**Project kick-off: bait-carrying drone for shore anglers**

Surf anglers want their bait beyond the breakers, further than they can cast. We'll sell them a folding, waterproof quadcopter with a tilting camera and a two-line bait release. It goes through tackle shops and our own catalogue, at 2,000 a year.

**What it must do**
- Carry 3.5 kg of bait, sinkers and line drag. Hold two lines and drop them one after the other on command. Anglers tie loops in line or cord up to 4 mm thick.
- Hover for 27 minutes without bait, so that one battery covers a morning of short trips.
- Show the pilot the view ahead and the water straight below.

**Carrying it**
- It is walked across soft sand, so no more than 4.2 kg with its battery.
- With propellers off, it must fit our existing carrying case, which measures 400 × 300 × 280 mm inside. Unfolding must need no tools.

**Where it lives**
- Salt spray, wet sand and the occasional ditching. IP67, from -10 to 40 °C.
- It takes off from and lands on the beach.

**Owners and dealers**
- The owner changes the battery and a broken propeller by hand, on the beach, with wet fingers.
- A dealer must be able to replace a broken arm with ordinary bench tools.

**Money**
- Works cost no more than 700 euros, battery included. Tooling must pay for itself within three years at the volume above, so be careful how many different tools you ask for.

Choice of processes and suppliers is open. Please come back with a layout, the load cases behind it, and a frank list of what still has to be tested.

---

**What the bait and the beach ask for**

I plan on 3.78 kg without bait, so 7.28 kg loaded, or 71 N. Gusts and climbing need about twice that, so each of four rotors must give 35 N, 140 N in all.

A snagged line is the worst case for the release. At full thrust the aircraft can pull 140 - 37 = 103 N on it, against 34 N from the bait alone.

**Rotor size, between flight time and the case**

Hover power falls as the disc grows. A 406 mm propeller carrying 9.3 N needs 50 W ideally. At 60% rotor and 85% drive efficiency that is about 98 W, so 400 W for four. Six lithium polymer cells of 8.8 Ah hold 195 Wh, and 27 minutes uses 180 Wh.

With 330 mm propellers, hover takes 23% more power. The larger battery then needs still more, and with the same reserve of charge the aircraft settles at 4.2 to 4.3 kg, which leaves nothing under the limit. With 457 mm propellers and the same 68 mm between discs, the arms grow by 36 mm and the folded length reaches 420 mm, too long for the case. So 406 mm it is, with rotors 335 mm from the middle.

Loaded hover needs about 220 W at each shaft. At 5,000 rpm that is 0.43 N m, against the 4114 motor's rated 0.6. Full thrust needs about 0.84 N m at 7,000 rpm, against a peak of 0.96. Each motor then draws some 35 A from a 40 A controller.

**Arms that fold past each other**

Folded arms lie along the hull, and front and rear arms cross there. At one height they would collide. I put the front arms at z 126 and the rear at z 150.5. This leaves 4.5 mm between the 20 mm tubes, but only about 0.5 mm over a lock ring. The hinges' play can close that, so the heights must part further. Shorter arms that don't cross would bring the propeller discs together. The rear arms fold forward first, then the front arms go back beneath them.

The tubes are carbon fibre, 20 × 18 mm. Where the tube begins, 35 N × 188 mm / 270 mm³ = 24 MPa. A drain hole underneath may triple the local stress, which is still low for this laminate.

**A ring across the hinge**

The simple answer is a hinge with a catch. But the hinge tongue's neck is 5.4 × 7 mm, and alone it would see 7.6 N m / 44 mm³ = 173 MPa, about the yield of cast aluminium.

So the hinge only guides. A hand-turned ring, M24 × 1.5, runs 11 mm onto the stub of the arm's root. Its bore holds two turned lands on the knuckle, and its cone draws the knuckle against the stub. At the joint the ring sees 35 N × 202.5 mm / 473 mm³ = 15 MPa. Eight turns free it. An O-ring dragging on the tube should stop it walking, which a vibration test must show.

**Holding a metal root in a plastic hull**

Each cast root hangs from flat pads under the roof of a hull shoulder, on three M3 screws. Thrust presses its outer end into the pads and pulls on the two inner screws. About 7.6 N m over their levers of 27.5 and 18 mm puts some 190 N on the innermost. Those two screws sit on a long tail for this reason.

**What stays dry and what runs wet**

Sealing four motor shafts would add cost, drag and seals that sand destroys. I let the motors run wet, with coated stators and stainless bearings. The speed controllers are potted, behind an O-ringed lens in each pod. The shoulders are wet too, and the wires enter the hull through potted sleeves.

That leaves one large dry box: an ASA hull and a PA6-GF30 belly tray. Fourteen screws squeeze their 2 mm silicone gasket to 1.5 mm. ASA stands sunlight and lets satellite signals through.

**The battery as the hatch**

The camera and the bait need the belly, so the battery goes in from above and its lid forms most of the hull's top. Four sliding latches squeeze a 3 mm sponge to 2.2 mm. The pack plugs in as it goes down, so the owner handles no loose connectors.

**Two lines, one pin**

Two servos would do the job, at twice the cost and with twice the leaks. Instead one 3 mm stainless pin crosses two 5 mm slots. Drawn back 6.8 mm it frees the front line, and after 17.0 mm the rear one. Full travel is 17.7 mm.

The pin rests on both sides of each slot, so the servo feels the bait only as friction. I allow 25 N to pull it through salt and sand. On an 18 mm crank that takes at most 0.46 N m, against 0.7 rated and 2 at stall. On a snag, friction of 0.3 at bracket and cord makes that 62 N and 1.1 N m, at which the servo must be tested. The slots lie within 8 mm of the rotors' middle, so dropping a line hardly upsets the trim.

**Looking down at the water**

The camera tilts from level to straight down on a direct-drive motor. Even 100 g sitting 10 mm off the axis needs only 0.01 N m of its rated 0.03. Four rubber balls keep vibration out, and barbed pins through them keep the camera if a ball tears. Pointing down, the lens clears flat ground by 15 mm.

**Wires through a folding joint**

Two 14 AWG wires and a signal lead run inside each arm. Folding takes 30 mm of them. Two loose coils in the tube hold 47 mm, and an elastic cord draws the slack back.

**Tools worth paying for**

At 2,000 a year, I expect moulds and casting dies to pay, and I share them where I can. That makes eleven moulds, three casting dies and an extrusion die. One root casting serves both hands, since only the pivot's drilling differs. One knuckle and one foot each serve all four corners. The gimbal's plates and arms are laser-cut 5052 sheet, with no tooling. The gimbal bridge, camera case, release bracket and crank are milled from 6061.

Motors, controllers, servo, cells, radios, carbon tubes and propellers are bought.

**Building and repairing**

Roots and arms go into the hull first, then the power board, then the loaded tray. Release, gimbal and legs follow from below, then battery and propellers. Propeller hubs screw off by hand. Their threads are left- and right-handed, so that each tightens as it drives.

To change an arm, the dealer takes off the tray, lowers the power board, digs out soft potting and unsolders a plug that won't pass the 8.4 mm sleeve.

**Check against the brief**

- 3.5 kg of bait: thrust is 1.96 times loaded weight. To be tested, because the bait hangs beside the release bracket's screws and pries on its flange: with all of it on the front line, the front insert may carry 34 N × 12.5 / 5.7 × 1.2 = 90 N in hover, and 270 N on a snag. The root inserts' 190 N needs a test too, and so does the release pin, which bends near yield if it lets go of a line snagged at full thrust.
- Two lines, dropped separately: not shown. 2° of servo error and 0.2 mm of link play use up the 0.7 mm to spare, so each servo's end point must be set in place. Loops of 4 mm: met, slots 5 mm.
- 27 minutes of hover: to be tested with the foam on; without it, the sum leaves 8% of the charge. In the cold, a fifth less charge, 156 Wh, would miss it, so the pack must start warm or grow. With full bait I expect about 10 minutes.
- View ahead and straight down: met, 0 to 90°.
- Beach take-off and landing: not shown. The feet's sinking must be tried against the lens's 15 mm, and a landing load worked out for the legs.
- 4.2 kg: met, 3.78 kg, or 3.9 with some 0.1 kg of foam.
- Case: to be checked again with the foam it needs to float. Without it, the folded aircraft fits, at 348 × 271 × 249 mm with antennas upright.
- Unfolding without tools: met.
- IP67, salt, -10 to 40 °C: to be tested, above all battery power in the cold. Ditching: missed, since it sinks.
- Battery and propeller by hand: no tools needed, since each spare propeller is sold on its own hub; grip with wet fingers is still to be tried. Arm at the bench: met, but slow.
- 700 euros and tooling payback: not costed; both need quotes before release.

Weak spots. The first, like the narrow gap between the folded arms, is still in the model that follows and must be mended before its release, the second must pass its test, and the third stays open; the last two I accept:
- It sinks. The hull encloses less than 2.7 litres. Floating takes 3.78 / 1.025 = 3.7 litres, so the legs must carry about a litre of closed-cell foam, whose shape has to be worked out against drag, hover time and room in the case.
- The castings rely on their paint in salt water. The lock ring rubs it off, and a corroded root can drop an arm in flight. The usual A380 holds 3 to 4% copper, which speeds corrosion, so they are cast in A360, with at most 0.6%. It is harder to cast, and the ring's thread must still be tested in salt spray.
- There is no wired stop button. The motors stop when their signal goes. A risk assessment must clear that, or the power board needs a cut-off.
- Propellers must come off before folding.
- A motor change means taking out its speed controller.

design.py (build123d, millimetres) builds the pieces and their assembly, and ends with product, the parts list, where each made piece names the folder of its shop programs. Its other words: bodies: what moves as one, the first standing still; joins: how the copies of a body hold; joints: a tree, each at 0 in the pose drawn; stops: copies that meet at the end of a range; loops: pins that close a linkage; followers: pushed along until they touch; cables: drawn only; order: each copy with the way it comes from, and how far; show: about six seconds of the product at work; limbs: a latch, tab or flap that bends as part of its piece; carries: the load of its use; yearly: how many are made in a year; spec: the ratings, loads, sizes and flows of such a product; drives: what moves each axis; tools: tool points with their payload; balances: it walks, flies, swims or balances. Part 1 of 4:

FILE: design.py
"""Folding waterproof fishing quadcopter with a tilting camera and a two-line bait release. The nose points to -y."""

from functools import cache
from math import atan2, cos, degrees, hypot, pi, radians, sin, sqrt, tan

from build123d import *


# Hull
SEAM_Z = 112.5  # hull above, belly tray below
WALL = 2.2
HULL_HALF, SIDE_LEAN, STRAIGHT, CORNER_R, EDGE_R = 57.5, 3, 80, 5, 2
DECK_Z, LID_Z, CROWN_Z = 166, 166.5, 177.5
CROWN_ACROSS, CROWN_ALONG = 500, 2400  # radii of the top
HULL_ROWS = [  # z, half width at the corners, y of the nose's corners and middle, y of the tail's corners and middle
    (SEAM_Z, 49, -142, -148.5, 144, 150.5),
    (140, 48.6, -139.5, -145.5, 141.5, 147.5),
    (LID_Z, 47.6, -134.5, -139.5, 135.5, 140.5),
    (182, 46.7, -130, -134.5, 130, 134.5),
]
RIM, RIM_HIGH = 2.5, 3
SHOULDER_END, SHOULDER_HALF, SHOULDER_BLEND = 121, 19, 2  # along and across the arm
BULKHEAD_X = 55.5  # dry face of the wall between hull and shoulder
BAY_HALF, BAY_FRONT, BAY_REAR, BAY_FLOOR_Z, BAY_R = 38, -68.5, 111, 116.2, 6
COAMING, COAMING_HIGH = (3.8, 5), 1.2  # a lip round the battery's seal keeps the deck's water out of the bay
DRAFT = 1
ANTENNA_Y, ANTENNA_Z, VENT_Z, FITTING_HOLE = -12.5, 125, 148, 6.8  # hole for the vent's thread, 1/4-36
SMA_HOLE, SMA_FLAT, ANTENNA_SWING = 6.5, 6, 45  # the D-shaped cut-out of an SMA bulkhead
BUTTON_AT, BUTTON_SEAT_Z, BUTTON_SIZE, BUTTON_HOLE, BUTTON_DEEP = (-33.5, -107), 175, (13, 28), 10.2, 4.4
GNSS_AT, GNSS_Z, GNSS_SIZE, GNSS_PITCH = (9, -111), 164, 34, 40
COMPASS_AT, COMPASS_SIZE = (0, 131), (16, 13, 3)  # in the tail, 190 from the battery's straps
HULL_INSERT_L, HULL_BOSS_D, SIDE_BOSS_Z, END_BOSS_Z = 5.7, 7.6, 161, 151
BELLY_SCREWS = [  # x, y and the direction of the nearest wall
    *[(s * x, y, 90 - s * way) for s in (1, -1) for x, y, way in ((38, -138, 180), (51, -84, 90), (51, -25.5, 90), (51, 25.5, 90), (51, 84, 90), (38, 140, 0))],
    (0, -142, -90), (0, 144, 90),
]

# Belly tray
BELLY_Z, BAND_Z, TRAY_WALL = 100, 107.5, 2.5
FLOOR_Z = BELLY_Z + TRAY_WALL
BELLY_HOLE, BELLY_WELL_D = 4, 6.5  # wide, since tray and hull shrink differently
GASKET_T, GASKET_SEAT, GASKET_EDGES, GASKET_LOBE = 2, 1.5, (1.1, -2), 9.4  # squeezed by a quarter
BELLY_HEAD_Z = 108.7
INSERT_D, INSERT_L, INSERT_HOLE, BOSS_D, BOARD_Z = 4, 3, 4, 8, 106.2  # INSERT_D is the hole for an M3 heat-set insert, whose knurl is 4.6 across
LONG_INSERT_L, LONG_INSERT_HOLE = 4, 4.5  # for the hinge roots and the power board
PORT_D, PORT_HOLE, PORTS = 6, 6.2, [(0, -99), (-45, 72)]  # sealed sockets for the gimbal and the servo
DRAIN_AT, DRAIN_D, RIBS_Y, RIB_SIZE = (115.5, -9), 2.5, (-10, 4, 18), (1.5, 2.6)

# Landing gear
LEG_D, LEG_BORE, SKID_D, GLUE = 8, 8.1, 6, 0.1
LEG_TOP, LEG_FOOT = Vector(76.5, 73, 92), Vector(126, 102.5, 7.5)  # mouth of the socket, middle of the foot
LEG_IN, LEG_SHORT, SOCKET_D = 15, 6.2, 12.6  # length in the socket and gap to the foot's middle
LEG_SCREW_AT = 6  # the cross screw, from the socket's mouth
FOOT_D, FOOT_END_D, FOOT_L, FOOT_NECK, FOOT_SCREW_AT, FOOT_SCREW_HOLE = 15, 13, 27, 23, 8.4, 2.4
LEG_WAY = (LEG_TOP - LEG_FOOT).normalized()
LEG_L = round((LEG_TOP - LEG_FOOT).length + LEG_IN - LEG_SHORT - 3 * GLUE, 1)
SKID_PLUG = 3
SKID_L = 2 * (LEG_FOOT.Y + FOOT_L / 2 - SKID_PLUG)

# Arms: u runs outward from the middle of the aircraft, v toward the side to which the arm folds, w up
REACH = 335
FRONT_Z, REAR_Z, FRONT_TOP, REAR_TOP = 126, 150.5, 151, 165
CORNERS = {  # direction, height of the arm, top of the shoulder, side of the hinge, turn seen from above (1 anticlockwise), blade angle
    "front left": (-45, FRONT_Z, FRONT_TOP, 1, -1, 53),
    "rear left": (45, REAR_Z, REAR_TOP, -1, 1, 112),
    "rear right": (135, REAR_Z, REAR_TOP, 1, -1, 51),
    "front right": (-135, FRONT_Z, FRONT_TOP, -1, 1, 124),
}
PIVOT_U, PIVOT_V, PIVOT_D, PIVOT_WELL, FOLD = 113.5, 13, 4, 6.4, 132.7
PIVOT_SHOULDERS, PIVOT_THREAD, PIVOT_HEAD = {FRONT_Z: 28, REAR_Z: 18}, 4, (6, 3)  # shoulder screws with an M3 thread, through the shoulder's roof
SLOT_U, SLOT_HALF, CHEEK, TONGUE_HALF, TONGUE_R, WASHER_T, WAVE_T = 107, 4.9, 4.1, 3.5, 5.5, 0.8, 0.5
WINDOW_R, LIP_RELIEF = 1, {FRONT_Z: 0, REAR_Z: 0.5}  # the hinge window's back corners are round, and the low lip over a rear window stands clear of the root
ROOT_BACK, ROOT_FACE, ROOT_HALF, STUB_END, STUB_BORE, CAST_DRAFT = 102.5, 118.3, 16.3, 132.5, 17, 1.6
ROOT_SCREWS, ROOT_BOSS_D, ROOT_RIB, ROOT_BORE, MOUTH_U, MOUTH_V = [(90.5, 12.5), (100, 12.5), (113.7, -12)], 7.6, 3.4, 9.1, 111, 6.8  # three M3 hold each root to pads in the shoulder
LOCK_D, LOCK_PITCH, LOCK_TURNS, STUB_THREAD_FROM = 24, 1.5, 8, 120.8  # M24 x 1.5 on the root's stub
SLEEVE_D, SLEEVE_WALL, SLEEVE_FROM, SLEEVE_TO = 10, 0.8, 73, 87.5
RING_FROM, RING_L, RING_FLATS, RING_D, RING_THREAD = 121.4, 30, 26, 28, 11.5
RING_SEAL, RING_GROOVE_Z, RING_GROOVE_W, RING_GROOVE_D = (20, 1.5), 26.9, 2, 22.4  # an O-ring that drags on the tube, so that the ring can't walk
KNUCKLE_D, KNUCKLE_STOCK, KNUCKLE_WAIST, KNUCKLE_BORE, KNUCKLE_END, NECK_V = 22.34, 0.3, 17.5, (9.1, 11.2), 176, (4.7, 10.1)
WIRE_LINER, WIRE_LINER_PROUD = (8, 9, 47), 1.5  # lines the knuckle, in which the wires slide as the arm folds
ROOT_LINER_L = 10  # the same tube keeps the wires off the root's edges
TUBE_D, TUBE_BORE, TUBE_FROM, TUBE_TO = 20, 18, 147.4, 310.4
SPIGOT_D = TUBE_BORE - 0.15
TUBE_SCREWS_U, EAR_SCREW_U = (169, 286), 305
TUBE_HOLES, EAR_HOLE = (2.1, 2.3), 3  # close on their screws, which clock knuckle, tube and pod while the glue sets
TUBE_DRAINS_U, TUBE_DRAIN_D = (180, 276), 3  # under the tube, to drain and rinse it
PLUG_FROM, PLUG_BORE, PLUG_RIB, PLUG_GROOVE_U, PLUG_GROOVE = 280, 13, 5.4, 295.5, 0.5
PLUG_NOSE_D, PLUG_NOSE_L, SPOUT_D, SPOUT_END, WIRE_SLOT = 15, 2.9, 10.6, 315.6, (7.6, 4.8)
PLUG_PILOT_END = 3  # the screws' holes are blind, and end short of the wires
ARM_WIRES = {"plus": (0, -1.8, 3.4), "minus": (0, 1.8, 3.4), "signal": (1.65, 0, 1.2)}  # v, w and diameter; 14 AWG, one above the other, so that both bend alike
LOOM_TIES_U, LOOM_COIL = (210, 278), (7, 29)  # where the return cord is bound to the wires; radius and pitch of the slack between
PILOT_SMALL, PILOT_LARGE = 1.8, 2.4  # for tapping screws 2.2 and 2.9

# Motor pod, about the rotor's axis at the height of the arm
POD_D, POD_HALF, POD_RIBS, POD_GROOVE, POD_GROOVE_DEEP, COLLAR_D, EAR_U = 48, 10, 6, 1.7, 1.8, 23.2, 300.5
POD_BORE, POD_DECK, MOTOR_SEAT, POD_COLUMN_V, POD_COLUMN_END = 39, 4.6, 9, 15.8, -1.4
LEAD_SLOT_AT, LEAD_SLOT = 15.4, (8.4, 3.6)
LENS_D, LENS_PROUD, LENS_RING, LIGHT_D, LIGHT_T = 45, 1.5, (38, 1.5), 38, 1
LIGHT_HOLE, LIGHT_LEADS, LIGHT_Z = 2.2, 2, -4.5
ESC_SIZE, ESC_BOARD, ESC_NOTCH, ESC_PHASES, ESC_PAD = (23, 23, 5.6), (37.4, 1.2), 13, (-4, 0, 4), 0.5

# Motor 4114, from its mounting face
BELL_D, BELL_FROM, BELL_SHOULDER, BELL_TOP, BELL_TOP_D, BELL_WINDOWS = 47, 1.7, 20.2, 25.3, 38, 10
MOTOR_BASE_D, MOTOR_BASE_T, MOTOR_CIRCLE, BELL_CIRCLE, MOTOR_SHAFT = 38, 4, 25, 12, 4  # four M3 on each circle
STATOR_D, STACK, STACK_FROM, SLOTS, POLES, STATOR_BORE = 41, 14, 5.7, 24, 22, 14
MOTOR_BEARING, MOTOR_BEARINGS_Z = (4, 11, 4), (2, 16)  # size 694

# Propeller 16 x 5.5 inches, with its quick hub
ADAPTER_D, ADAPTER_T, ADAPTER_STUB, ADAPTER_RECESS, ADAPTER_FLOOR = 34, 3, 6, 18.2, 2.7
HUB_THREAD, HUB_PITCH, HUB_RELIEF = 22, 1, 1.6  # M22 x 1, right and left
HUB_D, HUB_H, HUB_DEEP, HUB_FLUTES, FLUTE_R, FLUTE_DEEP = 32, 13.7, 8, 6, 12, 1.3
PROP_ROOT_D, PROP_T, PROP_BORE, PROP_HOLES, CAP_T = 21, 4, 4, 12, 3  # standard root: 4 mm bore, two M3 holes 12 apart
HUB_PILOT, PROP_LEAD_IN = (PROP_BORE - 0.03, 2.4), 0.5  # centres the propeller
BLADE = [  # radius, chord, angle, thickness, and how far the leading edge lies ahead of the axis and above the seat
    (6, 16, 0, 3.4, 8, 2), (16, 17.5, 6, 3.5, 8.4, 2.6), (28, 24, 22, 3.2, 9, 4.2), (42, 33, 24, 2.8, 11.5, 5.2), (60, 38, 20.5, 2.4, 13.5, 5.5),
    (85, 36.5, 16, 2.2, 13.5, 4.6), (120, 31, 12, 1.9, 11.5, 3.8), (155, 24, 9, 1.6, 9, 3.6), (183, 17.5, 7, 1.4, 6.2, 3.6), (197, 11.5, 6.5, 1.2, 3.2, 3.5), (203, 4, 6, 1, -1, 3.2),
]
BLADE_CAMBER, BLADE_POINTS = 0.04, (0, 0.1, 0.25, 0.5, 0.75, 1)  # shares of the chord
BLADE_EDGE = 0.4

# Battery, 219 x 119 x 65
LID_FRONT, LID_REAR, LID_REAR_CORNER, LID_HALF, LID_WALL, LID_GAP = -88, 131, 128.5, 59.5, 2, 0.5
BULGE_Y, BULGE_L, PANEL_SIZE, PANEL_Y = 19.5, 72, (74, 176), 20
CASE_PLAY, CASE_WALL, CASE_FLANGE, FLANGE_T, CASE_RIM = 0.4, 1.6, 4.6, 1.6, 0.8
GUIDE_PLAY, GUIDE_W, GUIDES_X, GUIDES_Y = 0.15, 2, (-24, 24), (-56, 20, 96)  # ribs that keep the case upright on its way to the plug
PACK_VENT_AT, PACK_VENT_HOLE, PACK_VENT = (-26, -56), 5, (11, 0.3)  # a gassing cell breathes out here, and lifts the sponge
SEAL_T, SEAL_SEAT, SEAL_OUT = 3, 2.2, 2.7  # closed-cell sponge, which the latches squeeze by 27 per cent
CELL_SIZE, CELLS, CELL_Y = (66, 150, 8.2), 6, 32
FUSE_AT, FUSE_BODY, FUSE_TABS = (8, 158), (16, 12, 8), (41, 12, 0.6)  # x and z; MIDI fuse
FLANGE_Z, CASE_Z = DECK_Z + SEAL_SEAT, BAY_FLOOR_Z + 0.5  # the case hangs on its seal, clear of the bay's floor
CELLS_Z = CASE_Z + CASE_WALL
CELLS_TOP = CELLS_Z + CELLS * CELL_SIZE[2]
PLUG_Y, PLUG_SIZE, PLUG_R, PLUG_POLES, POLE_D, POLE_HIGH = -56, (30, 12), 4, 18, 8, 9
SIGNAL_PINS, SIGNAL_D = [(0, PLUG_Y - 1.5), (0, PLUG_Y + 1.5)], 0.8  # the pack's data line and the power button
COLLAR_Z, COLLAR_WALL, PLUG_SEAL_Z, PLUG_CORD, PLUG_GLAND = 110.5, 1.8, 113.8, 1.5, (2, 1.1)  # the plug is sealed in a collar of the bay's floor
PAD_SIZE, PAD_Y, PAD_RIB_X, PAD_SQUEEZE = (50, 70, 6), 50, 15, 2
LATCH_SEAT_Z, LATCH_SIZE, LATCH_PEAK, LATCH_TRAVEL = 173.6, (34, 10), 6.4, 6
LATCHES = {"front": (0, -81, 0, 1.6), "left": (48.5, BULGE_Y, 90, 0.8), "rear": (0, 122.5, 0, 0), "right": (-48.5, BULGE_Y, 90, 0.8)}  # x, y, direction, rise
LATCH_BOSS, HOOK_W, HOOK_TOP, HOOK_T, HOOK_DROP, STUD_AT = (8, 4.6), 9, 2.4, 1.8, 3, 8.5
HOOK_KEY, HOOK_TIP, HOOK_RAMP = (6, 4.6, 0.8), 2.9, (4.5, 1.2)  # the ramp falls 0.4 more than the seal is squeezed
DETENT_ROOT, DETENT_AT, DETENT_W, DETENT_T, DETENT_DEEP = -5, -15, 7, 1, 0.5  # a springy tail that clicks in, shut and open
STUD_HEAD_D, STUD_HEAD_T, STUD_NECK_D, STUD_NECK, STUD_THREAD = 7, 1.4, 4, 2.1, 3.2
HOOK_Z = -LID_WALL - 0.2  # top of the hook, from the latch's seat
STUD_Z = HOOK_Z - HOOK_DROP - STUD_NECK

# Boards
BOARD_T = 1.6
POWER_HALF, POWER_FRONT, POWER_REAR, POWER_HOLES = 45.5, -64, 58, [(x, y) for y in (-58, 42) for x in (-20.5, 20.5)]
FLIGHT_Y, FLIGHT_SIZE, FLIGHT_PITCH, FLIGHT_POST = -108, (56, 46), (46, 36), 7
ARM_PLUG_X, ARM_PLUGS_Y, ARM_PLUG_SIZE, ARM_PLUG_PITCH, ARM_PLUG_HIGH = 44.8, {"front": 40.5, "rear": 11}, (8.2, 15.6), 7.2, (15, 8.5)  # XT60, beside the bay
POWER_EAR, POWER_EARS_Y, ARM_SIGNAL_AT = 49, [(3, 19.5), (32, 48.5)], (42.5, 53)
SIGNAL_LOOP_X, SIGNAL_LOOP_Y, SIGNAL_LOOP_D = 48, 37, 9  # each arm's signal socket lies at its own corner, and the lead's slack in a loop under the deck
POWER_SOCKETS = {"flight": 34, "gimbal": -30.5, "button": -40.5, "servo": -28, "radio": -9, "video": 12}  # x; the first three face the nose
FLIGHT_SOCKETS = {"power": (0, 19.4), "satellite": (2, -18)}
ARM_PLUG_HOLE, PIN_HOLE, SIGNAL_HOLE, SCREW_HOLE = 4.5, 5.2, 1, 3.2
RADIO_AT, RADIO_SIZE, VIDEO_AT, VIDEO_SIZE = (-22, 105), (24, 34, 5), (20, 105), (32, 36, 7)

# Gimbal, about the tilt axis
TILT_Y, TILT_Z, TILT = -77, 41.5, 90
DAMPER_X, DAMPER_Y, DAMPER_D, DAMPER_NECK, EAR_R = 28.5, 21.5, 13.5, 7, 6.2
THIN, THICK = 1.5, 3  # the two sheet thicknesses
BRIDGE_Z, BRIDGE_SIZE, BRIDGE_POCKET, PLATE_Z = 28.5, (61, 22, 8), (48, 14, 6.5), 41.5
BRIDGE_SCREW_Z, ARM_SCREW_Y, LID_SCREW_X, FRONT_SCREW_X, FRONT_COVER = 32.5, 4.5, 27.3, 9.3, (29, 9)
HANGER_W, HANGER_FLAT, HANGER_KNEE, HANGER_END, HANGER_SCREW, BEND_R = 8, 7, 26, 37.5, 33, 1.5
MOTOR_ARM_R, IDLER_R, ARM_TOP_HALF, TILT_SCREW_Y, COVER_SCREW = 12, 9, 8, 7, (5.3, 3.8)
TILT_MOTOR_D, TILT_BASE_L, TILT_BEARING = 30, 4.5, (3, 7, 3)  # bearing 683
TILT_STOP_R, TILT_STOP_D, TILT_STOP_L, TILT_OVER = 8.5, 2, 2, 20  # the motor's end stops lie just beyond the range, and keep the camera's lead slack
TILT_PIN_L, TILT_PIN_IN = 8, 3.5
CAMERA_X, CAMERA_HALF, CAMERA_FRONT, CAMERA_REAR, CAMERA_WALL, CAMERA_R = (-16, 28.5), 19.3, -7, 10.5, 3, 3
FLANGE_SIZE, FLANGE_SCREW_Z, LIP_T, LIP_SCREW_Z = (4, 12.5, 28), 5, 2.5, 9.5
CAMERA_POCKET_R, CAMERA_SCREW_IN, CAMERA_GASKET, BACK_DEEP, BACK_RIM = 7, 2.9, 1.5, 5.4, 0.8
LENS_X, BARREL_OUT, BARREL_L, BARREL_SPIGOT, OPTIC_D, WINDOW_D, WINDOW_T = 6, 26, 19, 18, 14, 22, 1.5
CARD_AT, CARD_SLOT = (23, 0), (20, 2.6)
CARD_L, CARD_IN, FLAP_IN, FLAP_BEAD = 15, 2.6, 2.2, 0.2  # microSD, in a push-push holder

# Bait release: places are y and z
SERVO_AT, SERVO_SIZE, SERVO_END, SERVO_HOLES = (44.5, 86.5), (40.4, 20), 10.1, (49.5, 10)  # standard servo
SERVO_EAR, SERVO_UP, SERVO_DOWN, SPLINE_D, SPLINE_TEETH = 2.5, 10, 26.7, 5.9, 25
BRACKET_BACK, BRACKET_T, FORK_FACE, BRACKET_REACH, BRACKET_REAR, BRACKET_LOW = -5, 3, 3.3, 12.5, 62.5, 70
BRACKET_SCREWS, BRACKET_HOLE, PIN_GUIDE = [(6.8, 4), (6.8, 56)], 3.4, 3.2
FORK_FRONT, FORK_LOW, FORK_ARCH, FORK_SLOTS, FORK_SLOT, GUIDE_END = -12.3, 67.5, 82, (-7.5, 2.7), 5, 19
PIN_Z, PIN_D, PIN_TIP, PIN_FLAT = 72, 3, -11.8, 6
CRANK_L, CRANK_R, CRANK_SHUT, CRANK_SWING, LINK_L, LINK_X, LINK_T, LINK_R = 20.5, 18, 19, 61, 12.5, 0.8, 2.5, 3.2
CRANK_HUB_X, CRANK_HIGH, CRANK_HUB_R, CRANK_TIP_R = 4.5, 6.3, 5.2, 3.7
SPLINE_ROOT, SPLINE_DEEP, SPLINE_PILOT_D, SPLINE_PILOT, LINK_HOLE = 5.3, 3.6, 5.2, 4.4, 4
CRANK_PIN_AT = (SERVO_AT[0] - CRANK_R * sin(radians(CRANK_SHUT)), SERVO_AT[1] - CRANK_R * cos(radians(CRANK_SHUT)))
PIN_Y = CRANK_PIN_AT[0] - sqrt(LINK_L**2 - (PIN_Z - CRANK_PIN_AT[1]) ** 2)
SERVO_MIDDLE = SERVO_AT[0] + SERVO_END - SERVO_SIZE[0] / 2
SERVO_SCREWS = [(SERVO_MIDDLE + a * SERVO_HOLES[0] / 2, SERVO_AT[1] + b * SERVO_HOLES[1] / 2) for a in (-1, 1) for b in (-1, 1)]

LOW = (Align.CENTER, Align.CENTER, Align.MIN)
HIGH = (Align.CENTER, Align.CENTER, Align.MAX)
SIDES = (1, -1)
ARMS = [Pos(0, 0, z) * Rot(0, 0, way) for way, z, *_ in CORNERS.values()]
HINGES = [arm * Rot(90 - 90 * corner[3], 0, 0) for arm, corner in zip(ARMS, CORNERS.values())]
LATCH_SEATS = [Pos(x, y, LATCH_SEAT_Z + rise) * Rot(0, 0, way) for x, y, way, rise in LATCHES.values()]
FLIGHT_HOLES = [(a * FLIGHT_PITCH[0] / 2, FLIGHT_Y + b * FLIGHT_PITCH[1] / 2) for a in SIDES for b in SIDES]
HANGER_HOLES = [(a * DAMPER_X, TILT_Y + b * HANGER_SCREW) for a in SIDES for b in SIDES]
DAMPERS = [(a * DAMPER_X, b * DAMPER_Y) for a in SIDES for b in SIDES]


# Sketches and tools that several pieces share


def half_section(*points):
    """The face through points (radius, height), to be revolved about Z."""
    return Face(Wire.make_polygon([(r, 0, z) for r, z in points]))


def rod(start, end, d, end_d=None):
    """A cylinder or cone between two points."""
    way = Vector(end) - Vector(start)
    seat = Plane(start, z_dir=way)
    return Solid.make_cone(d / 2, end_d / 2, way.length, seat) if end_d else Solid.make_cylinder(d / 2, way.length, seat)


def outline(points, radius=0, on=Plane.XY):
    """A polygon with rounded corners; a third number in a point is that corner's own radius."""
    face = Face(Wire.make_polygon([p[:2] for p in points]))
    for p in points:
        if r := p[2] if len(p) > 2 else radius:
            face = face.fillet_2d(r, [face.vertices().sort_by_distance((*p[:2], 0))[0]])
    return on * (face if face.normal_at().Z > 0 else -face)


def oblong(x0, x1, y0, y1, radius=0, on=Plane.XY):
    return outline([(x0, y0), (x1, y0), (x1, y1), (x0, y1)], radius, on)


def level(z):
    return Plane.XY.offset(z)


def across(x):
    """The plane of y and z at x."""
    return Plane.YZ.offset(x)


def facing(y):
    """The plane of x and z at y; it looks forward."""
    return Plane.XZ.offset(-y)


def lever(length, r0, r1):
    """Two circles, length apart along x, and the tangents between them."""
    lean = (r0 - r1) / length
    n = Vector(lean, sqrt(1 - lean**2))
    a, b = n * r0, Vector(length, 0) + n * r1
    under = [Vector(p.X, -p.Y) for p in (a, b)]
    return Face(Wire([Edge.make_line(*under), Edge.make_three_point_arc(under[1], (length + r1, 0), b), Edge.make_line(b, a), Edge.make_three_point_arc(a, (-r0, 0), under[0])]))


def countersunk(at, way, d, depth):
    """The hole for an ISO 10642 screw of size d, from the face at 'at' along 'way'."""
    head, bore = 1.13 * d, 0.55 * d
    return Plane(at, z_dir=way) * Solid.revolve(half_section((0, 0), (head, 0), (bore, head - bore), (bore, depth), (0, depth)), 360, Axis.Z)


def drilled(at, way, d, depth):
    """A blind hole that keeps its diameter to this depth, and ends in the drill's point."""
    return Plane(at, z_dir=way) * Solid.revolve(half_section((0, 0), (d / 2, 0), (d / 2, depth), (0, depth + 0.3 * d)), 360, Axis.Z)


def cored(at, way, d, depth, pull):
    """As much of a slanted hole as a pin can form that is drawn along the pull; the rest is drilled."""
    way, pull = Vector(way), Vector(pull)
    mouth = Wire.make_circle(d / 2 - 0.25, Plane(Vector(at) + pull * 0.2, z_dir=way))
    return rod(Vector(at) - way, Vector(at) + way * depth, d - 0.3) & Solid.make_loft([mouth, Wire.make_circle(d / 2 - 0.8, Plane(Vector(at) - pull * 2 * depth, z_dir=way))])


def tapped(at, way, depth, d=2):
    """A tapped hole with the drill's run-out beyond the thread."""
    core, drilled = 0.4 * d, depth + 0.5 * d
    return Plane(at, z_dir=way) * Solid.revolve(half_section((0, 0), (d / 2, 0), (d / 2, depth), (core, depth), (core, drilled), (0, drilled + 0.6 * core)), 360, Axis.Z)


# Hull


def side_x(z):
    return HULL_HALF - (z - SEAM_Z) * tan(radians(SIDE_LEAN))


def hull_plan(row, out=0, z=None):
    """The hull's outline in one row, grown by out."""
    w, c = side_x(row[0]) + out, row[1] + out
    nose_corner, nose, tail_corner, tail = row[2] - out, row[3] - out, row[4] + out, row[5] + out
    with BuildSketch(level(row[0] if z is None else z)) as plan:
        with BuildLine():
            for s in SIDES:
                Line((s * w, -STRAIGHT), (s * w, STRAIGHT))
                TangentArc((s * w, STRAIGHT), (s * c, tail_corner), tangent=(0, 1))
                TangentArc((s * w, -STRAIGHT), (s * c, nose_corner), tangent=(0, -1))
            ThreePointArc((c, tail_corner), (0, tail), (-c, tail_corner))
            ThreePointArc((c, nose_corner), (0, nose), (-c, nose_corner))
        make_face()
        fillet([v for v in plan.vertices() if abs(v.Y) > STRAIGHT + 1], max(CORNER_R + out, 1.5))
    return plan.sketch.face()


def seam_plan(z, out):
    return hull_plan(HULL_ROWS[0], out, z)


@cache
def crown(lower=0):
    """All that lies under the doubly curved top."""
    top, half = CROWN_Z - lower, 70
    edge = top - CROWN_ACROSS + sqrt(CROWN_ACROSS**2 - half**2)
    axis = Axis((0, 0, CROWN_Z - CROWN_ALONG), (1, 0, 0))
    with BuildPart() as under:
        with BuildSketch(Plane.XZ) as arch:
            with BuildLine():
                ThreePointArc((-half, edge), (0, top), (half, edge))
                Polyline((half, edge), (half, 90), (-half, 90), (-half, edge))
            make_face()
        revolve(axis=axis, revolution_arc=8)
    return under.part.rotate(axis, -4)


@cache
def hull_body(wall=0):
    with BuildPart() as body:
        loft([hull_plan(row, -wall) for row in HULL_ROWS])
        add(crown(wall), mode=Mode.INTERSECT)
        if not wall:
            fillet(body.faces().sort_by(Axis.Z)[-1].edges(), EDGE_R)
    return body.part


def shoulder(top, wall=0):
    """One shoulder, or the room in it, in the arm's u and v."""
    with BuildPart() as block:
        extrude(oblong(52, SHOULDER_END - wall, wall - SHOULDER_HALF, SHOULDER_HALF - wall, 1.2 if wall else 2.2, level(SEAM_Z)), top - SEAM_Z - (WALL if wall else 0), taper=DRAFT / 2)
        if not wall:
            fillet(block.faces().sort_by(Axis.Z)[-1].edges(), 1.5)
    return block.part


def hinge_window(side, reach=SHOULDER_END + 1):
    """The opening at a shoulder's corner in which the tongue swings, and the hole for the root's stub."""
    with BuildPart() as window:
        extrude(oblong(side * 6, side * (SHOULDER_HALF + 2), -SLOT_HALF, SLOT_HALF, 0, across(SLOT_U)), reach - SLOT_U, taper=-DRAFT / 2)
        fillet(window.faces().sort_by(Axis.X)[0].edges().filter_by(Axis.Y), WINDOW_R)
        add(rod((ROOT_FACE - 1, 0, 0), (reach, 0, 0), LOCK_D + 0.2))
    return window.part


def root_pads(side, roof, relief):
    """Hang from a shoulder's roof; their flat ends set the root, and with it the rotor, upright"""
    r, inner, wall = ROOT_BOSS_D / 2, 8.3, SHOULDER_HALF - 1.2
    with BuildPart() as pads:
        with BuildSketch(level(ROOT_TOP)):
            for u, v in ROOT_SCREWS[:2]:
                add(oblong(u - r, u + r, side * (v - r), side * (wall + r), r - 0.1))
            add(oblong(ROOT_SCREWS[2][0] - r, SHOULDER_END + r, -side * inner, -side * (wall + r), r - 0.1))
        extrude(amount=roof + 1 - ROOT_TOP, taper=-DRAFT / 2)
        with BuildSketch(level(ROOT_TOP + relief)):  # round the pivot screw
            add(oblong(PIVOT_U - 5, SHOULDER_END + r, side * inner, side * (wall + r), r - 0.1))
        extrude(amount=roof + 1 - ROOT_TOP - relief, taper=-DRAFT / 2)
    return pads.part


def pivot_well(side, z, top):
    """The pivot screw's way through the roof."""
    u, v, floor = PIVOT_U, side * PIVOT_V, PIVOT_SHOULDERS[z] - PIVOT_SEAT - 0.2
    return rod((u, v, ROOT_TOP), (u, v, floor), PIVOT_D + 0.2, PIVOT_D + 0.45) + rod((u, v, floor), (u, v, top - z), PIVOT_WELL)


def sma_cut_out(d=SMA_HOLE, flat=SMA_FLAT):
    """The flat lies toward -x."""
    with BuildSketch() as plan:
        Circle(d / 2)
        split(bisect_by=Plane.YZ.offset(d / 2 - flat))
    return plan.sketch.face()


def bay_plan(z, out=0):
    return oblong(-BAY_HALF - out, BAY_HALF + out, BAY_FRONT - out, BAY_REAR + out, BAY_R + out, level(z))


def lid_room(z, out=0):
    """The slab that the battery's lid takes out of the hull's top."""
    rear = LID_REAR + LID_GAP + out
    with BuildSketch(level(z)) as plan:
        with BuildLine():
            sag = (LID_REAR - LID_REAR_CORNER) * (65 / 48) ** 2
            ThreePointArc((65, rear - sag), (0, rear), (-65, rear - sag))
            Polyline((-65, rear - sag), (-65, LID_FRONT - LID_GAP - out), (65, LID_FRONT - LID_GAP - out), (65, rear - sag))
        make_face()
    return plan.sketch.face()


def screw_lobes(z, d):
    """A lobe round each belly screw that runs into the nearest wall."""
    return [Pos(x, y, z) * Rot(0, 0, way) * lever(12, d / 2, d / 2) for x, y, way in BELLY_SCREWS]


def stud_seats():
    return [(seat * Pos(STUD_AT, 0, STUD_Z)).position for seat in LATCH_SEATS]


@cache
def hull_room():
    """The dry room inside the hull: what is left round the bay, under the deck and between the bosses."""
    with BuildPart() as room:
        add(hull_body(WALL))
        loft([lid_room(DECK_Z - WALL, WALL), lid_room(CROWN_Z + 1, WALL + 0.4)], mode=Mode.SUBTRACT)
        extrude(bay_plan(DECK_Z, WALL), BAY_FLOOR_Z - WALL - DECK_Z, taper=DRAFT, mode=Mode.SUBTRACT)
        for (x, y, _), lobe in zip(BELLY_SCREWS, screw_lobes(SEAM_Z - 1, HULL_BOSS_D)):
            cored = SIDE_BOSS_Z if abs(y) < LID_REAR else END_BOSS_Z
            boss = Solid.extrude_taper(lobe, (0, 0, 66), -DRAFT / 2) - rod((x, y, SEAM_Z - 1), (x, y, cored), INSERT_D + 0.02, INSERT_D - (cored - SEAM_Z) * tan(radians(DRAFT)))
            add(boss, mode=Mode.SUBTRACT)
        for p, (x, y, way, _) in zip(stud_seats(), LATCHES.values()):
            toward = degrees(atan2(0 if x else y, x))
            extrude(Pos(p.X, p.Y, p.Z - INSERT_HOLE - 1.8) * Rot(0, 0, toward) * lever(4, 3.6, 3.6), 6, taper=-DRAFT, mode=Mode.SUBTRACT)
        for s in SIDES:
            x, y = GNSS_AT[0] + s * GNSS_PITCH / 2, GNSS_AT[1]
            add(rod((x, y, GNSS_Z), (x, y, CROWN_Z), 5, 5.4) - rod((x, y, GNSS_Z), (x, y, CROWN_Z), PILOT_SMALL), mode=Mode.SUBTRACT)
        with BuildSketch(level(BUTTON_SEAT_Z - BUTTON_DEEP)):  # flat seat for the button's nut
            with Locations(BUTTON_AT):
                RectangleRounded(14, 14, 4)
        extrude(amount=7, taper=-3, mode=Mode.SUBTRACT)
    return room.part


@cache
def hull_moulding():
    with BuildPart() as hull:
        add(hull_body())
        add([Rot(0, 0, way) * shoulder(top) for way, _, top, *_ in CORNERS.values()])
        fillet([e for e in hull.edges(Select.NEW) if e.center().Z > SEAM_Z + 1], SHOULDER_BLEND)
        loft([seam_plan(SEAM_Z, RIM), seam_plan(SEAM_Z + RIM_HIGH - 0.8, RIM - 0.1), seam_plan(SEAM_Z + RIM_HIGH, RIM - 0.7), seam_plan(SEAM_Z + RIM_HIGH + 2.5, -0.6)], ruled=True)
        with BuildSketch(level(BUTTON_SEAT_Z)):
            with Locations(BUTTON_AT):
                RectangleRounded(BUTTON_SIZE[0] + 1, BUTTON_SIZE[1] + 1, 2)
        extrude(amount=-3.5)
        loft([lid_room(DECK_Z), lid_room(CROWN_Z + 1, 0.3)], mode=Mode.SUBTRACT)
        extrude(bay_plan(DECK_Z, COAMING[1]) - bay_plan(DECK_Z, COAMING[0]), COAMING_HIGH)
        for p in stud_seats():
            add(rod((p.X, p.Y, DECK_Z - 1), p, 7))
            add(rod(p, p - Vector(0, 0, INSERT_HOLE), INSERT_D), mode=Mode.SUBTRACT)
        add(hull_room(), mode=Mode.SUBTRACT)
        extrude(bay_plan(DECK_Z), BAY_FLOOR_Z - DECK_Z, taper=DRAFT, mode=Mode.SUBTRACT)
        under = BAY_FLOOR_Z - WALL + 0.5  # the plug's collar and the power board's bosses hang under the bay
        extrude(plug_plan(COLLAR_Z, COLLAR_WALL), under - COLLAR_Z, taper=-DRAFT)
        for x, y in POWER_HOLES:
            add(rod((x, y, POWER_TOP), (x, y, under), BOSS_D, BOSS_D + 0.3) - rod((x, y, POWER_TOP), (x, y, under), INSERT_D))
        # The shoulders are wet rooms behind a bulkhead
        for (way, z, top, side, *_), arm in zip(CORNERS.values(), ARMS):
            s, lean = (1 if abs(way) < 90 else -1), (top - SEAM_Z) * tan(radians(DRAFT / 2))
            wet = outline([(s * (BULKHEAD_X + WALL), SEAM_Z), (s * 130, SEAM_Z), (s * 130, top), (s * (BULKHEAD_X + WALL + lean), top)], 0, facing(130))
            dry = outline([(s * BULKHEAD_X, SEAM_Z), (s * 51.5, SEAM_Z), (s * 51.5, top), (s * (BULKHEAD_X - lean), top)], 0, facing(130))
            bosses = [Solid.extrude_taper(lobe, (0, 0, 66), -DRAFT / 2) for lobe in screw_lobes(SEAM_Z - 1, HULL_BOSS_D)]
            for half, kept in ((wet, arm * root_pads(side, top - z - WALL, LIP_RELIEF[z])), (dry, bosses)):
                add(((Rot(0, 0, way) * shoulder(top, WALL)) & Solid.extrude(half, (0, -260, 0))) - kept, mode=Mode.SUBTRACT)
            add([arm * hinge_window(side), arm * pivot_well(side, z, top)], mode=Mode.SUBTRACT)
            add(arm * rod((SLEEVE_FROM - 2, 0, 0), (ROOT_BACK, 0, 0), SLEEVE_D + 3 * GLUE), mode=Mode.SUBTRACT)
            deep = max(top - z - WALL - ROOT_TOP, LONG_INSERT_HOLE)
            for u, v in ROOT_SCREWS:
                add(arm * rod((u, side * v, ROOT_TOP), (u, side * v, ROOT_TOP + deep), INSERT_D, INSERT_D - deep * tan(radians(DRAFT))), mode=Mode.SUBTRACT)
        add(rod((*BUTTON_AT, BUTTON_SEAT_Z - 5), (*BUTTON_AT, BUTTON_SEAT_Z), BUTTON_HOLE), mode=Mode.SUBTRACT)
        loft([plug_plan(COLLAR_Z, GLUE + 0.5), plug_plan(COLLAR_Z + 1, GLUE), plug_plan(BAY_FLOOR_Z, GLUE)], ruled=True, mode=Mode.SUBTRACT)
    return hull.part


@cache
def make_hull():
    with BuildPart() as hull:
        add(hull_moulding())
        for place in wall_fittings(VENT_Z):
            add(place * rod((0, 0, 1), (0, 0, -WALL - 1), FITTING_HOLE), mode=Mode.SUBTRACT)
        for place in wall_fittings(ANTENNA_Z):
            extrude(place * Pos(0, 0, 1) * sma_cut_out(), -WALL - 2, mode=Mode.SUBTRACT)
    return hull.part


def plug_plan(z, out=0):
    w, l = PLUG_SIZE[0] / 2 + out, PLUG_SIZE[1] / 2 + out
    return oblong(-w, w, PLUG_Y - l, PLUG_Y + l, PLUG_R + out, level(z))


def wall_fittings(z):
    """Seats on both side walls, with z pointing out of the wall and -x up."""
    return [Pos(s * side_x(z), ANTENNA_Y, z) * Rot(0, 0, 90 - 90 * s) * Rot(0, 90 - SIDE_LEAN, 0) for s in SIDES]


# Belly and landing gear


def leg_ends():
    """For each leg, the middle of its foot and the way up to its socket."""
    return [(Vector(a * LEG_FOOT.X, b * LEG_FOOT.Y, LEG_FOOT.Z), Vector(a * LEG_WAY.X, b * LEG_WAY.Y, LEG_WAY.Z)) for a in SIDES for b in SIDES]


def leg_sockets():
    """Frames at the sockets' mouths, with x toward the hull."""
    return [Pos(a * LEG_TOP.X, b * LEG_TOP.Y, LEG_TOP.Z) * Rot(0, 0, degrees(atan2(b * LEG_WAY.Y, a * LEG_WAY.X))) for a in SIDES for b in SIDES]


LEG_SLOPE = Vector(hypot(LEG_WAY.X, LEG_WAY.Y), 0, LEG_WAY.Z)


def leg_screws():
    """Seats of the cross screws, on that side of each socket which faces the middle of the aircraft."""
    places = []
    for mouth in leg_sockets():
        s = 1 if Plane(mouth).y_dir.Y * mouth.position.Y < 0 else -1
        places.append(mouth * Plane(LEG_SLOPE * LEG_SCREW_AT + Vector(0, s * (SOCKET_D / 2 + 0.05), 0), z_dir=(0, s, 0)).location)
    return places


def leg_socket():
    """The slanted socket with the upright gusset that lets it leave the mould."""
    r, run, high = SOCKET_D / 2, LEG_SLOPE.X / LEG_SLOPE.Z, BAND_Z + 1 - LEG_TOP.Z
    with BuildPart() as socket:
        loft([Pos(-0.2, 0, -4) * lever(0.2, r - 0.2, r - 0.2), Pos(-0.2, 0, high) * lever(high * run + 2, r + 0.2, r + 0.2)])
        split(bisect_by=Plane((0, 0, 0), z_dir=LEG_SLOPE), keep=Keep.TOP)
    return socket.part


def socket_core():
    """Cores the socket out from above"""
    under = Vector(LEG_SLOPE.Z, 0, -LEG_SLOPE.X)
    low, high, top = LEG_SLOPE * 5.4 + under * 2.6, LEG_SLOPE * 19 + under * 2.6, SEAM_Z - LEG_TOP.Z
    with BuildPart() as slot:
        extrude(oblong(-3.6, high.X + 0.3, -2, 2, 1.5, level(top)), -top, taper=DRAFT)
        extrude(outline([(low.X, low.Z), (high.X, high.Z), (high.X + 1, top), (-5, top), (-5, low.Z + (low.X + 5) * LEG_SLOPE.X / LEG_SLOPE.Z)], 0, facing(3)), 6, mode=Mode.INTERSECT)
    return slot.part

@cache
def tray_moulding():
    with BuildPart() as tray:
        loft([seam_plan(BELLY_Z, -2), seam_plan(BAND_Z, 1.2)])
        fillet(tray.faces().sort_by(Axis.Z)[0].edges(), 1.2)
        loft([seam_plan(BAND_Z, RIM - 0.1), seam_plan(SEAM_Z, RIM)])
        for way, *_ in CORNERS.values():
            extrude(Rot(0, 0, way) * oblong(58, SHOULDER_END, -SHOULDER_HALF, SHOULDER_HALF, 2.2, level(SEAM_Z)), BAND_Z - SEAM_Z, taper=DRAFT)
        beside = Solid.extrude(seam_plan(BELLY_Z, RIM + 0.3), (0, 0, 20))
        for (way, *_), mouth in zip(CORNERS.values(), sorted(leg_sockets(), key=lambda m: (degrees(atan2(m.position.Y, m.position.X)) + 90) % 360)):
            add(mouth * leg_socket())
            # The shoulder plates and gussets are cored from above, and drain through a hole
            pocket = Solid.extrude(Rot(0, 0, way) * oblong(58, SHOULDER_END - TRAY_WALL, TRAY_WALL - SHOULDER_HALF, SHOULDER_HALF - TRAY_WALL, 1.2, level(SEAM_Z)), (0, 0, -TRAY_WALL))
            add(pocket - beside, mode=Mode.SUBTRACT)
            add(mouth * socket_core(), mode=Mode.SUBTRACT)
            add(mouth * cored((0, 0, 0), LEG_SLOPE, LEG_D, 4, (0, 0, -1)), mode=Mode.SUBTRACT)
            add(Rot(0, 0, way) * rod((*DRAIN_AT, BAND_Z), (*DRAIN_AT, SEAM_Z), DRAIN_D), mode=Mode.SUBTRACT)
        with BuildPart(mode=Mode.SUBTRACT):
            loft([seam_plan(FLOOR_Z, -4.2), seam_plan(BAND_Z, -2.1), seam_plan(SEAM_Z, -2)], ruled=True)
            for lobe in screw_lobes(SEAM_Z, GASKET_LOBE):
                extrude(lobe, FLOOR_Z - SEAM_Z - 1, taper=-DRAFT, mode=Mode.SUBTRACT)
        extrude(seam_plan(SEAM_Z, GASKET_EDGES[0] + 0.3), -GASKET_SEAT, mode=Mode.SUBTRACT)
        for x, y, _ in BELLY_SCREWS:
            add(rod((x, y, BELLY_Z), (x, y, BELLY_HEAD_Z), BELLY_WELL_D + 0.2, BELLY_WELL_D), mode=Mode.SUBTRACT)
            add(rod((x, y, BELLY_HEAD_Z), (x, y, SEAM_Z), BELLY_HOLE), mode=Mode.SUBTRACT)
        for y in RIBS_Y:  # they carry the bait's weight to the walls
            extrude(oblong(-HULL_HALF + 1.5, HULL_HALF - 1.5, y - RIB_SIZE[0] / 2, y + RIB_SIZE[0] / 2, 0, level(FLOOR_Z)), RIB_SIZE[1], taper=DRAFT)
        for x, y in FLIGHT_HOLES:
            add(rod((x, y, FLOOR_Z), (x, y, BOARD_Z), BOSS_D, BOSS_D - 0.4))
            add(rod((x, y, BOARD_Z), (x, y, BOARD_Z - INSERT_HOLE), INSERT_D), mode=Mode.SUBTRACT)
        for x, y in HANGER_HOLES + BRACKET_SCREWS:
            add(rod((x, y, FLOOR_Z), (x, y, BOARD_Z - 0.6), BOSS_D, BOSS_D - 0.4))
            add(rod((x, y, BELLY_Z), (x, y, BELLY_Z + INSERT_HOLE), INSERT_D), mode=Mode.SUBTRACT)
        for x, y in PORTS:
            add(rod((x, y, BELLY_Z), (x, y, FLOOR_Z), PORT_HOLE), mode=Mode.SUBTRACT)
    return tray.part


@cache
def make_belly_tray():
    with BuildPart() as tray:
        add(tray_moulding())
        for mouth in leg_sockets():
            add(mouth * drilled(-LEG_SLOPE, LEG_SLOPE, LEG_BORE, LEG_IN + 1), mode=Mode.SUBTRACT)
        for place in leg_screws():
            add(place * rod((0, 0, 1), (0, 0, -SOCKET_D / 2), FOOT_SCREW_HOLE), mode=Mode.SUBTRACT)
    return tray.part


def make_belly_gasket():
    with BuildPart() as gasket:
        extrude(seam_plan(0, GASKET_EDGES[0]), GASKET_T)
        with BuildPart(mode=Mode.SUBTRACT):
            extrude(seam_plan(0, GASKET_EDGES[1]), GASKET_T)
            extrude(screw_lobes(0, GASKET_LOBE), GASKET_T, mode=Mode.SUBTRACT)
        with Locations(*[(x, y) for x, y, _ in BELLY_SCREWS]):
            Cylinder(SCREW_HOLE / 2, GASKET_T, align=LOW, mode=Mode.SUBTRACT)
    return gasket.part


FOOT_SLOPE = Vector(LEG_WAY.Y, hypot(LEG_WAY.X, LEG_WAY.Z), 0)


def foot_moulding():
    """The skid runs along x; the leg rises in the plane of x and y, so one foot fits all four corners."""
    half = FOOT_L / 2
    with BuildPart() as foot:
        with BuildSketch():
            with BuildLine():
                ThreePointArc((-half, FOOT_END_D / 2), (0, FOOT_D / 2), (half, FOOT_END_D / 2))
                Polyline((half, FOOT_END_D / 2), (half, 0), (-half, 0), (-half, FOOT_END_D / 2))
            make_face()
        revolve(axis=Axis.X)
        fillet(foot.edges().filter_by(GeomType.CIRCLE).filter_by(lambda e: e.is_closed), 2)
        neck = rod((0, 0, 0), FOOT_SLOPE * FOOT_NECK, SOCKET_D + 0.4, SOCKET_D - 0.2)
        add(neck.fillet(0.8, [neck.edges().sort_by(Axis.Y)[-1]]))
        for s in SIDES:
            add(rod((0, 0, 0), (s * half, 0, 0), SKID_D + GLUE / 2, SKID_D + 3.3 * GLUE), mode=Mode.SUBTRACT)
        add(cored(FOOT_SLOPE * FOOT_NECK, -FOOT_SLOPE, LEG_D, FOOT_NECK - LEG_SHORT, (0, 1, 0)), mode=Mode.SUBTRACT)
        for s in SIDES:
            with Locations(Plane(FOOT_SLOPE * FOOT_SCREW_AT, z_dir=(0, 0, s))):
                Cylinder(FOOT_SCREW_HOLE / 2, 10, align=LOW, mode=Mode.SUBTRACT)
                with Locations((0, 0, LEG_D / 2 + 1.3)):
                    Cylinder(2.3, 5, align=LOW, mode=Mode.SUBTRACT)
    return foot.part


def make_foot():
    with BuildPart() as foot:
        add(foot_moulding())
        add(drilled(FOOT_SLOPE * (FOOT_NECK + 1), -FOOT_SLOPE, LEG_D + GLUE, FOOT_NECK + 1 - LEG_SHORT), mode=Mode.SUBTRACT)
    return foot.part


def make_leg(hand):
    """The foot's screw lies along x; the socket's screw lies level, and so is turned against it one way or the other."""
    level_way, foot_way = Vector(LEG_WAY.Y, -LEG_WAY.X, 0), Vector(LEG_WAY.Z, 0, -LEG_WAY.X)
    holes = [(FOOT_SCREW_AT, 0), ((LEG_TOP - LEG_FOOT).length + LEG_SCREW_AT, hand * level_way.get_angle(foot_way))]
    with BuildPart() as leg:
        Cylinder(LEG_D / 2, LEG_L, align=LOW)
        Cylinder(LEG_D / 2 - 1.5, LEG_L, align=LOW, mode=Mode.SUBTRACT)
        for along, turn in holes:
            add(Pos(0, 0, along - LEG_SHORT) * Rot(0, 0, turn) * rod((-LEG_D, 0, 0), (LEG_D, 0, 0), PILOT_SMALL), mode=Mode.SUBTRACT)
    return leg.part


def make_skid():
    with BuildPart() as skid:
        Cylinder(SKID_D / 2, SKID_L)
        Cylinder(SKID_D / 2 - 1, SKID_L, mode=Mode.SUBTRACT)
    return skid.part


def make_skid_plug():
    with BuildPart() as plug:
        revolve(half_section((0, -5), (SKID_D / 2 - 1, -5), (SKID_D / 2 - 1, 0), (SKID_D / 2, 0), (SKID_D / 2, SKID_PLUG), (0, SKID_PLUG + 0.3)), Axis.Z)
    return plug.part


# Arms, drawn in u, v and w; the castings of root and knuckle are symmetric in w, and are turned over for the other hand


ROOT_TOP, ROOT_HOLE, PIVOT_RUN, PIVOT_SEAT = SLOT_HALF + CHEEK, 3.4, PIVOT_D + 0.1, SLOT_HALF + (PIVOT_U - SLOT_U) * tan(radians(DRAFT))


def beyond_stop():
    """All that lies outboard of the stop between root and knuckle: a flat vee, which gives both their draft."""
    rise = LOCK_D * tan(radians(CAST_DRAFT))
    return Solid.extrude(outline([(STUB_END, 0), (STUB_END + rise, LOCK_D), (REACH, LOCK_D), (REACH, -LOCK_D), (STUB_END + rise, -LOCK_D)], 0, facing(LOCK_D)), (0, -2 * LOCK_D, 0))


def root_mouth():
    """The room in which the tongue swings and the wires bend."""
    with BuildPart() as mouth:
        extrude(oblong(MOUTH_V, ROOT_HALF + 3, -SLOT_HALF, SLOT_HALF, 0, across(SLOT_U)), STUB_END + 1 - SLOT_U, taper=-DRAFT)
        half = SLOT_HALF + (MOUTH_U - SLOT_U) * tan(radians(DRAFT))
        extrude(oblong(-MOUTH_V, ROOT_HALF, -half, half, 0, across(MOUTH_U)), STUB_END + 1 - MOUTH_U, taper=-DRAFT)
        add(rod((ROOT_FACE, 0, 0), (STUB_END + 1, 0, 0), STUB_BORE, STUB_BORE + 0.5))
    return mouth.part


def root_bore():
    """The wires' way through the root's back."""
    return rod((ROOT_BACK - 1, 0, 0), (MOUTH_U, 0, 0), ROOT_BORE + 0.8, ROOT_BORE)


@cache
def root_casting():
    """Its tail takes the arm's moment to two screws; its slanted back clears the bulkhead as it goes in"""
    plate, r, (tail_u, tail_v), corner = ROOT_FACE - 3, LOCK_D / 2, ROOT_SCREWS[0], 5.5
    with BuildPart() as root:
        body = outline([(ROOT_BACK, -corner), (ROOT_BACK + ROOT_HALF - corner, -ROOT_HALF), (ROOT_FACE, -ROOT_HALF), (ROOT_FACE, ROOT_HALF), (ROOT_BACK, ROOT_HALF)], 1)
        rib = oblong(tail_u, ROOT_BACK + 1, tail_v - ROOT_RIB / 2, tail_v + ROOT_RIB / 2)
        for s in SIDES:
            extrude([body, rib], s * ROOT_TOP, taper=DRAFT)
            add([rod((u, v, 0), (u, v, s * ROOT_TOP), ROOT_BOSS_D - 0.2, ROOT_BOSS_D - 0.52) for u, v in ROOT_SCREWS[:2]])
        with BuildSketch():
            Polygon((plate, 0), (STUB_END + 0.5, 0), (STUB_END + 0.5, r - 1.2), (STUB_END - 0.7, r), (plate + 0.4, r), align=None)
        revolve(axis=Axis.X)
        add([beyond_stop(), root_mouth(), root_bore()], mode=Mode.SUBTRACT)
    return root.part


def make_hinge_root(side):
    """The pivot screw comes from +w on side 1, where the hinge lies left of the arm, and from -w on side -1."""
    with BuildPart() as root:
        add(root_casting())
        add(rod((PIVOT_U, PIVOT_V, 0), (PIVOT_U, PIVOT_V, side * ROOT_TOP), PIVOT_D), mode=Mode.SUBTRACT)
        add(rod((PIVOT_U, PIVOT_V, 0), (PIVOT_U, PIVOT_V, -side * ROOT_TOP), 3), mode=Mode.SUBTRACT)
        with Locations(*ROOT_SCREWS):
            Cylinder(ROOT_HOLE / 2, 2 * ROOT_TOP, mode=Mode.SUBTRACT)
    return root.part


def make_pivot_screw(length):
    """The shoulder's end is z = 0"""
    r, (head, high) = PIVOT_D / 2 - 0.015, PIVOT_HEAD
    top = length + high
    with BuildPart() as screw:
        revolve(half_section((0, -PIVOT_THREAD), (1.15, -PIVOT_THREAD), (1.5, 0.35 - PIVOT_THREAD), (1.5, -0.8), (1.15, -0.8), (1.15, 0), (r, 0), (r, length), (head / 2, length), (head / 2, top - 0.3), (head / 2 - 0.3, top), (0, top)), Axis.Z)
        with BuildSketch(level(top)):
            RegularPolygon(1, 6, major_radius=False)
        extrude(amount=-1.6, mode=Mode.SUBTRACT)
    return screw.part


def make_root_sleeve():
    """Carries the wires through the bulkhead, in which it is bedded in sealant; it stands clear of the root and takes no load"""
    with BuildPart() as sleeve:
        Cylinder(SLEEVE_D / 2, SLEEVE_TO - SLEEVE_FROM, align=LOW)
        Cylinder(SLEEVE_D / 2 - SLEEVE_WALL, SLEEVE_TO - SLEEVE_FROM, align=LOW, mode=Mode.SUBTRACT)
    return sleeve.part


def make_potting(room):
    """Seals an arm's wires in this room"""
    with BuildPart() as potting:
        add(room)
        for v, w, d in ARM_WIRES.values():
            add(rod((0, v, w), (REACH, v, w), d), mode=Mode.SUBTRACT)
    return potting.part


COLLAR_U = TUBE_FROM - (KNUCKLE_D - TUBE_D) / 2  # where the cone begins that the ring pulls on
KNUCKLE_LANDS = [(STUB_END, STUB_END + 4), (COLLAR_U - 3, COLLAR_U)]  # turned to slide in the ring's bore


def knuckle_casting(stock=KNUCKLE_STOCK):
    barrel, waist, spigot, ((_, near), (far, _)) = KNUCKLE_D / 2 + stock, KNUCKLE_WAIST / 2, SPIGOT_D / 2, KNUCKLE_LANDS
    with BuildPart() as knuckle:
        with BuildSketch():
            Polygon((STUB_END, 0), (KNUCKLE_END, 0), (KNUCKLE_END, spigot - 0.6), (KNUCKLE_END - 1, spigot), (TUBE_FROM, spigot), (TUBE_FROM, TUBE_D / 2), (COLLAR_U - stock, barrel), (far + stock, barrel), (far + waist + stock - barrel, waist),
                    (near + barrel - stock - waist, waist), (near - stock, barrel), (STUB_END + 0.6 + stock, barrel), (STUB_END, barrel - stock - 0.6), align=None)
        revolve(axis=Axis.X)
        add(beyond_stop(), mode=Mode.INTERSECT)
        with BuildSketch() as tongue:
            with Locations((PIVOT_U, PIVOT_V)):
                Circle(TONGUE_R)
            Polygon((PIVOT_U - 3, NECK_V[1]), (PIVOT_U + 3, NECK_V[0]), (STUB_END + 2, NECK_V[0]), (STUB_END + 2, NECK_V[1]), align=None)
        for s in SIDES:
            extrude(tongue.sketch, s * TONGUE_HALF, taper=2.5)
        add(rod((STUB_END, 0, 0), (KNUCKLE_END, 0, 0), *KNUCKLE_BORE), mode=Mode.SUBTRACT)
    return knuckle.part


def make_knuckle():
    with BuildPart() as knuckle:
        add(knuckle_casting(0))
        with Locations((PIVOT_U, PIVOT_V)):
            Cylinder(PIVOT_RUN / 2, 2 * TONGUE_HALF, mode=Mode.SUBTRACT)
        add(rod((TUBE_SCREWS_U[0], -TUBE_D, 0), (TUBE_SCREWS_U[0], TUBE_D, 0), 2), mode=Mode.SUBTRACT)
    return knuckle.part


RING_CHAMFER, RING_BORE, RING_MOUTH = 1.5, LOCK_D - 1.6, TUBE_D + 0.3  # the bore is the thread's core
RING_CONE = [COLLAR_U - RING_FROM + (KNUCKLE_D - d) / 2 for d in (RING_BORE, RING_MOUTH)]


def make_lock_ring():
    """A sleeve across the joint: its thread at z = 0 runs 11 mm onto the root's stub, its bore holds both lands of the knuckle, and its cone draws the knuckle against the stub's end."""
    r = RING_D / 2
    with BuildPart() as ring:
        with BuildSketch():
            RegularPolygon(RING_FLATS / 2, 6, major_radius=False)
        extrude(amount=RING_L)
        revolve(half_section((LOCK_D / 2, 0), (RING_FLATS / 2 - 0.2, 0), (r, RING_CHAMFER), (r, RING_L - RING_CHAMFER), (r - RING_CHAMFER, RING_L), (RING_MOUTH / 2, RING_L), (RING_MOUTH / 2, RING_CONE[1]),
                             (RING_BORE / 2, RING_CONE[0]), (RING_BORE / 2, RING_THREAD), (LOCK_D / 2, RING_THREAD)), Axis.Z, mode=Mode.INTERSECT)
        with Locations((0, 0, RING_GROOVE_Z)):
            Cylinder(RING_GROOVE_D / 2, RING_GROOVE_W, align=LOW, mode=Mode.SUBTRACT)
    return ring.part


def make_arm_tube():
    with BuildPart() as tube:
        add(rod((TUBE_FROM, 0, 0), (TUBE_TO, 0, 0), TUBE_D))
        add(rod((TUBE_FROM, 0, 0), (TUBE_TO, 0, 0), TUBE_BORE), mode=Mode.SUBTRACT)
        for u, d in (*zip(TUBE_SCREWS_U, TUBE_HOLES), (EAR_SCREW_U, EAR_HOLE)):
            add(rod((u, -TUBE_D, 0), (u, TUBE_D, 0), d), mode=Mode.SUBTRACT)
        for u in TUBE_DRAINS_U:
            add(rod((u, 0, 0), (u, 0, -TUBE_D), TUBE_DRAIN_D), mode=Mode.SUBTRACT)
    return tube.part


PLUG_FLOOR = TUBE_TO - 1


def wire_slot():
    with BuildPart() as slot:
        with BuildSketch(across(PLUG_FLOOR)):
            SlotOverall(*WIRE_SLOT, rotation=90)
        extrude(amount=SPOUT_END - PLUG_FLOOR)
    return slot.part


def plug_room():
    """The plug's bore, between the two ribs that take the screws."""
    with BuildPart() as room:
        add(rod((PLUG_FROM, 0, 0), (PLUG_FLOOR, 0, 0), PLUG_BORE + 0.6, PLUG_BORE))
        for s in SIDES:
            extrude(oblong(s * WIRE_SLOT[1] / 2, s * TUBE_D, -PLUG_RIB / 2, PLUG_RIB / 2, 1, across(PLUG_FLOOR)), PLUG_FROM + 2.5 - PLUG_FLOOR, taper=DRAFT / 2, mode=Mode.SUBTRACT)
        add(wire_slot())
    return room.part


def make_tube_plug():
    """Backs the tube under the screws; its nose centres the pod, and its spout lines the pod's hole for the wires"""
    spigot, nose, end, spout = SPIGOT_D / 2, PLUG_NOSE_D / 2, TUBE_TO + PLUG_NOSE_L, SPOUT_D / 2
    groove = [(PLUG_GROOVE_U + u, spigot - deep) for u, deep in ((6.5, 0), (5, PLUG_GROOVE), (-5, PLUG_GROOVE), (-6.5, 0))]  # holds the glue
    with BuildPart() as plug:
        with BuildSketch():
            Polygon((PLUG_FROM, 0), (SPOUT_END, 0), (SPOUT_END, spout), (end, spout), (end, nose - 0.4), (end - 0.4, nose), (TUBE_TO, nose), (TUBE_TO, spigot), *groove, (PLUG_FROM + 1, spigot), (PLUG_FROM, spigot - 0.6), align=None)
        revolve(axis=Axis.X)
        add(plug_room(), mode=Mode.SUBTRACT)
        for u, d in ((TUBE_SCREWS_U[1], PILOT_SMALL), (EAR_SCREW_U, PILOT_LARGE)):
            add([rod((u, s * PLUG_PILOT_END, 0), (u, s * TUBE_D, 0), d) for s in SIDES], mode=Mode.SUBTRACT)
    return plug.part


# Pod, motor and propeller, drawn about the rotor's axis; the arm comes from -x


MOTOR_HOLES = [(MOTOR_CIRCLE / 2 * cos(radians(a)), MOTOR_CIRCLE / 2 * sin(radians(a))) for a in range(45, 360, 90)]
BELL_HOLES = [(BELL_CIRCLE / 2 * cos(radians(a)), BELL_CIRCLE / 2 * sin(radians(a))) for a in range(0, 360, 90)]
MOTOR_SCREW_Z, LENS_GLAND, LENS_GLAND_DEEP, POD_TAP = MOTOR_SEAT - 2.6, LENS_RING[0] + 1.6 * LENS_RING[1], 2.1, 5.4


PHASE_LEADS, PHASE_D, POD_WIRE_HOLE = (-2.2, 0, 2.2), 1.8, (SPOUT_D + 0.5, SPOUT_D + GLUE)
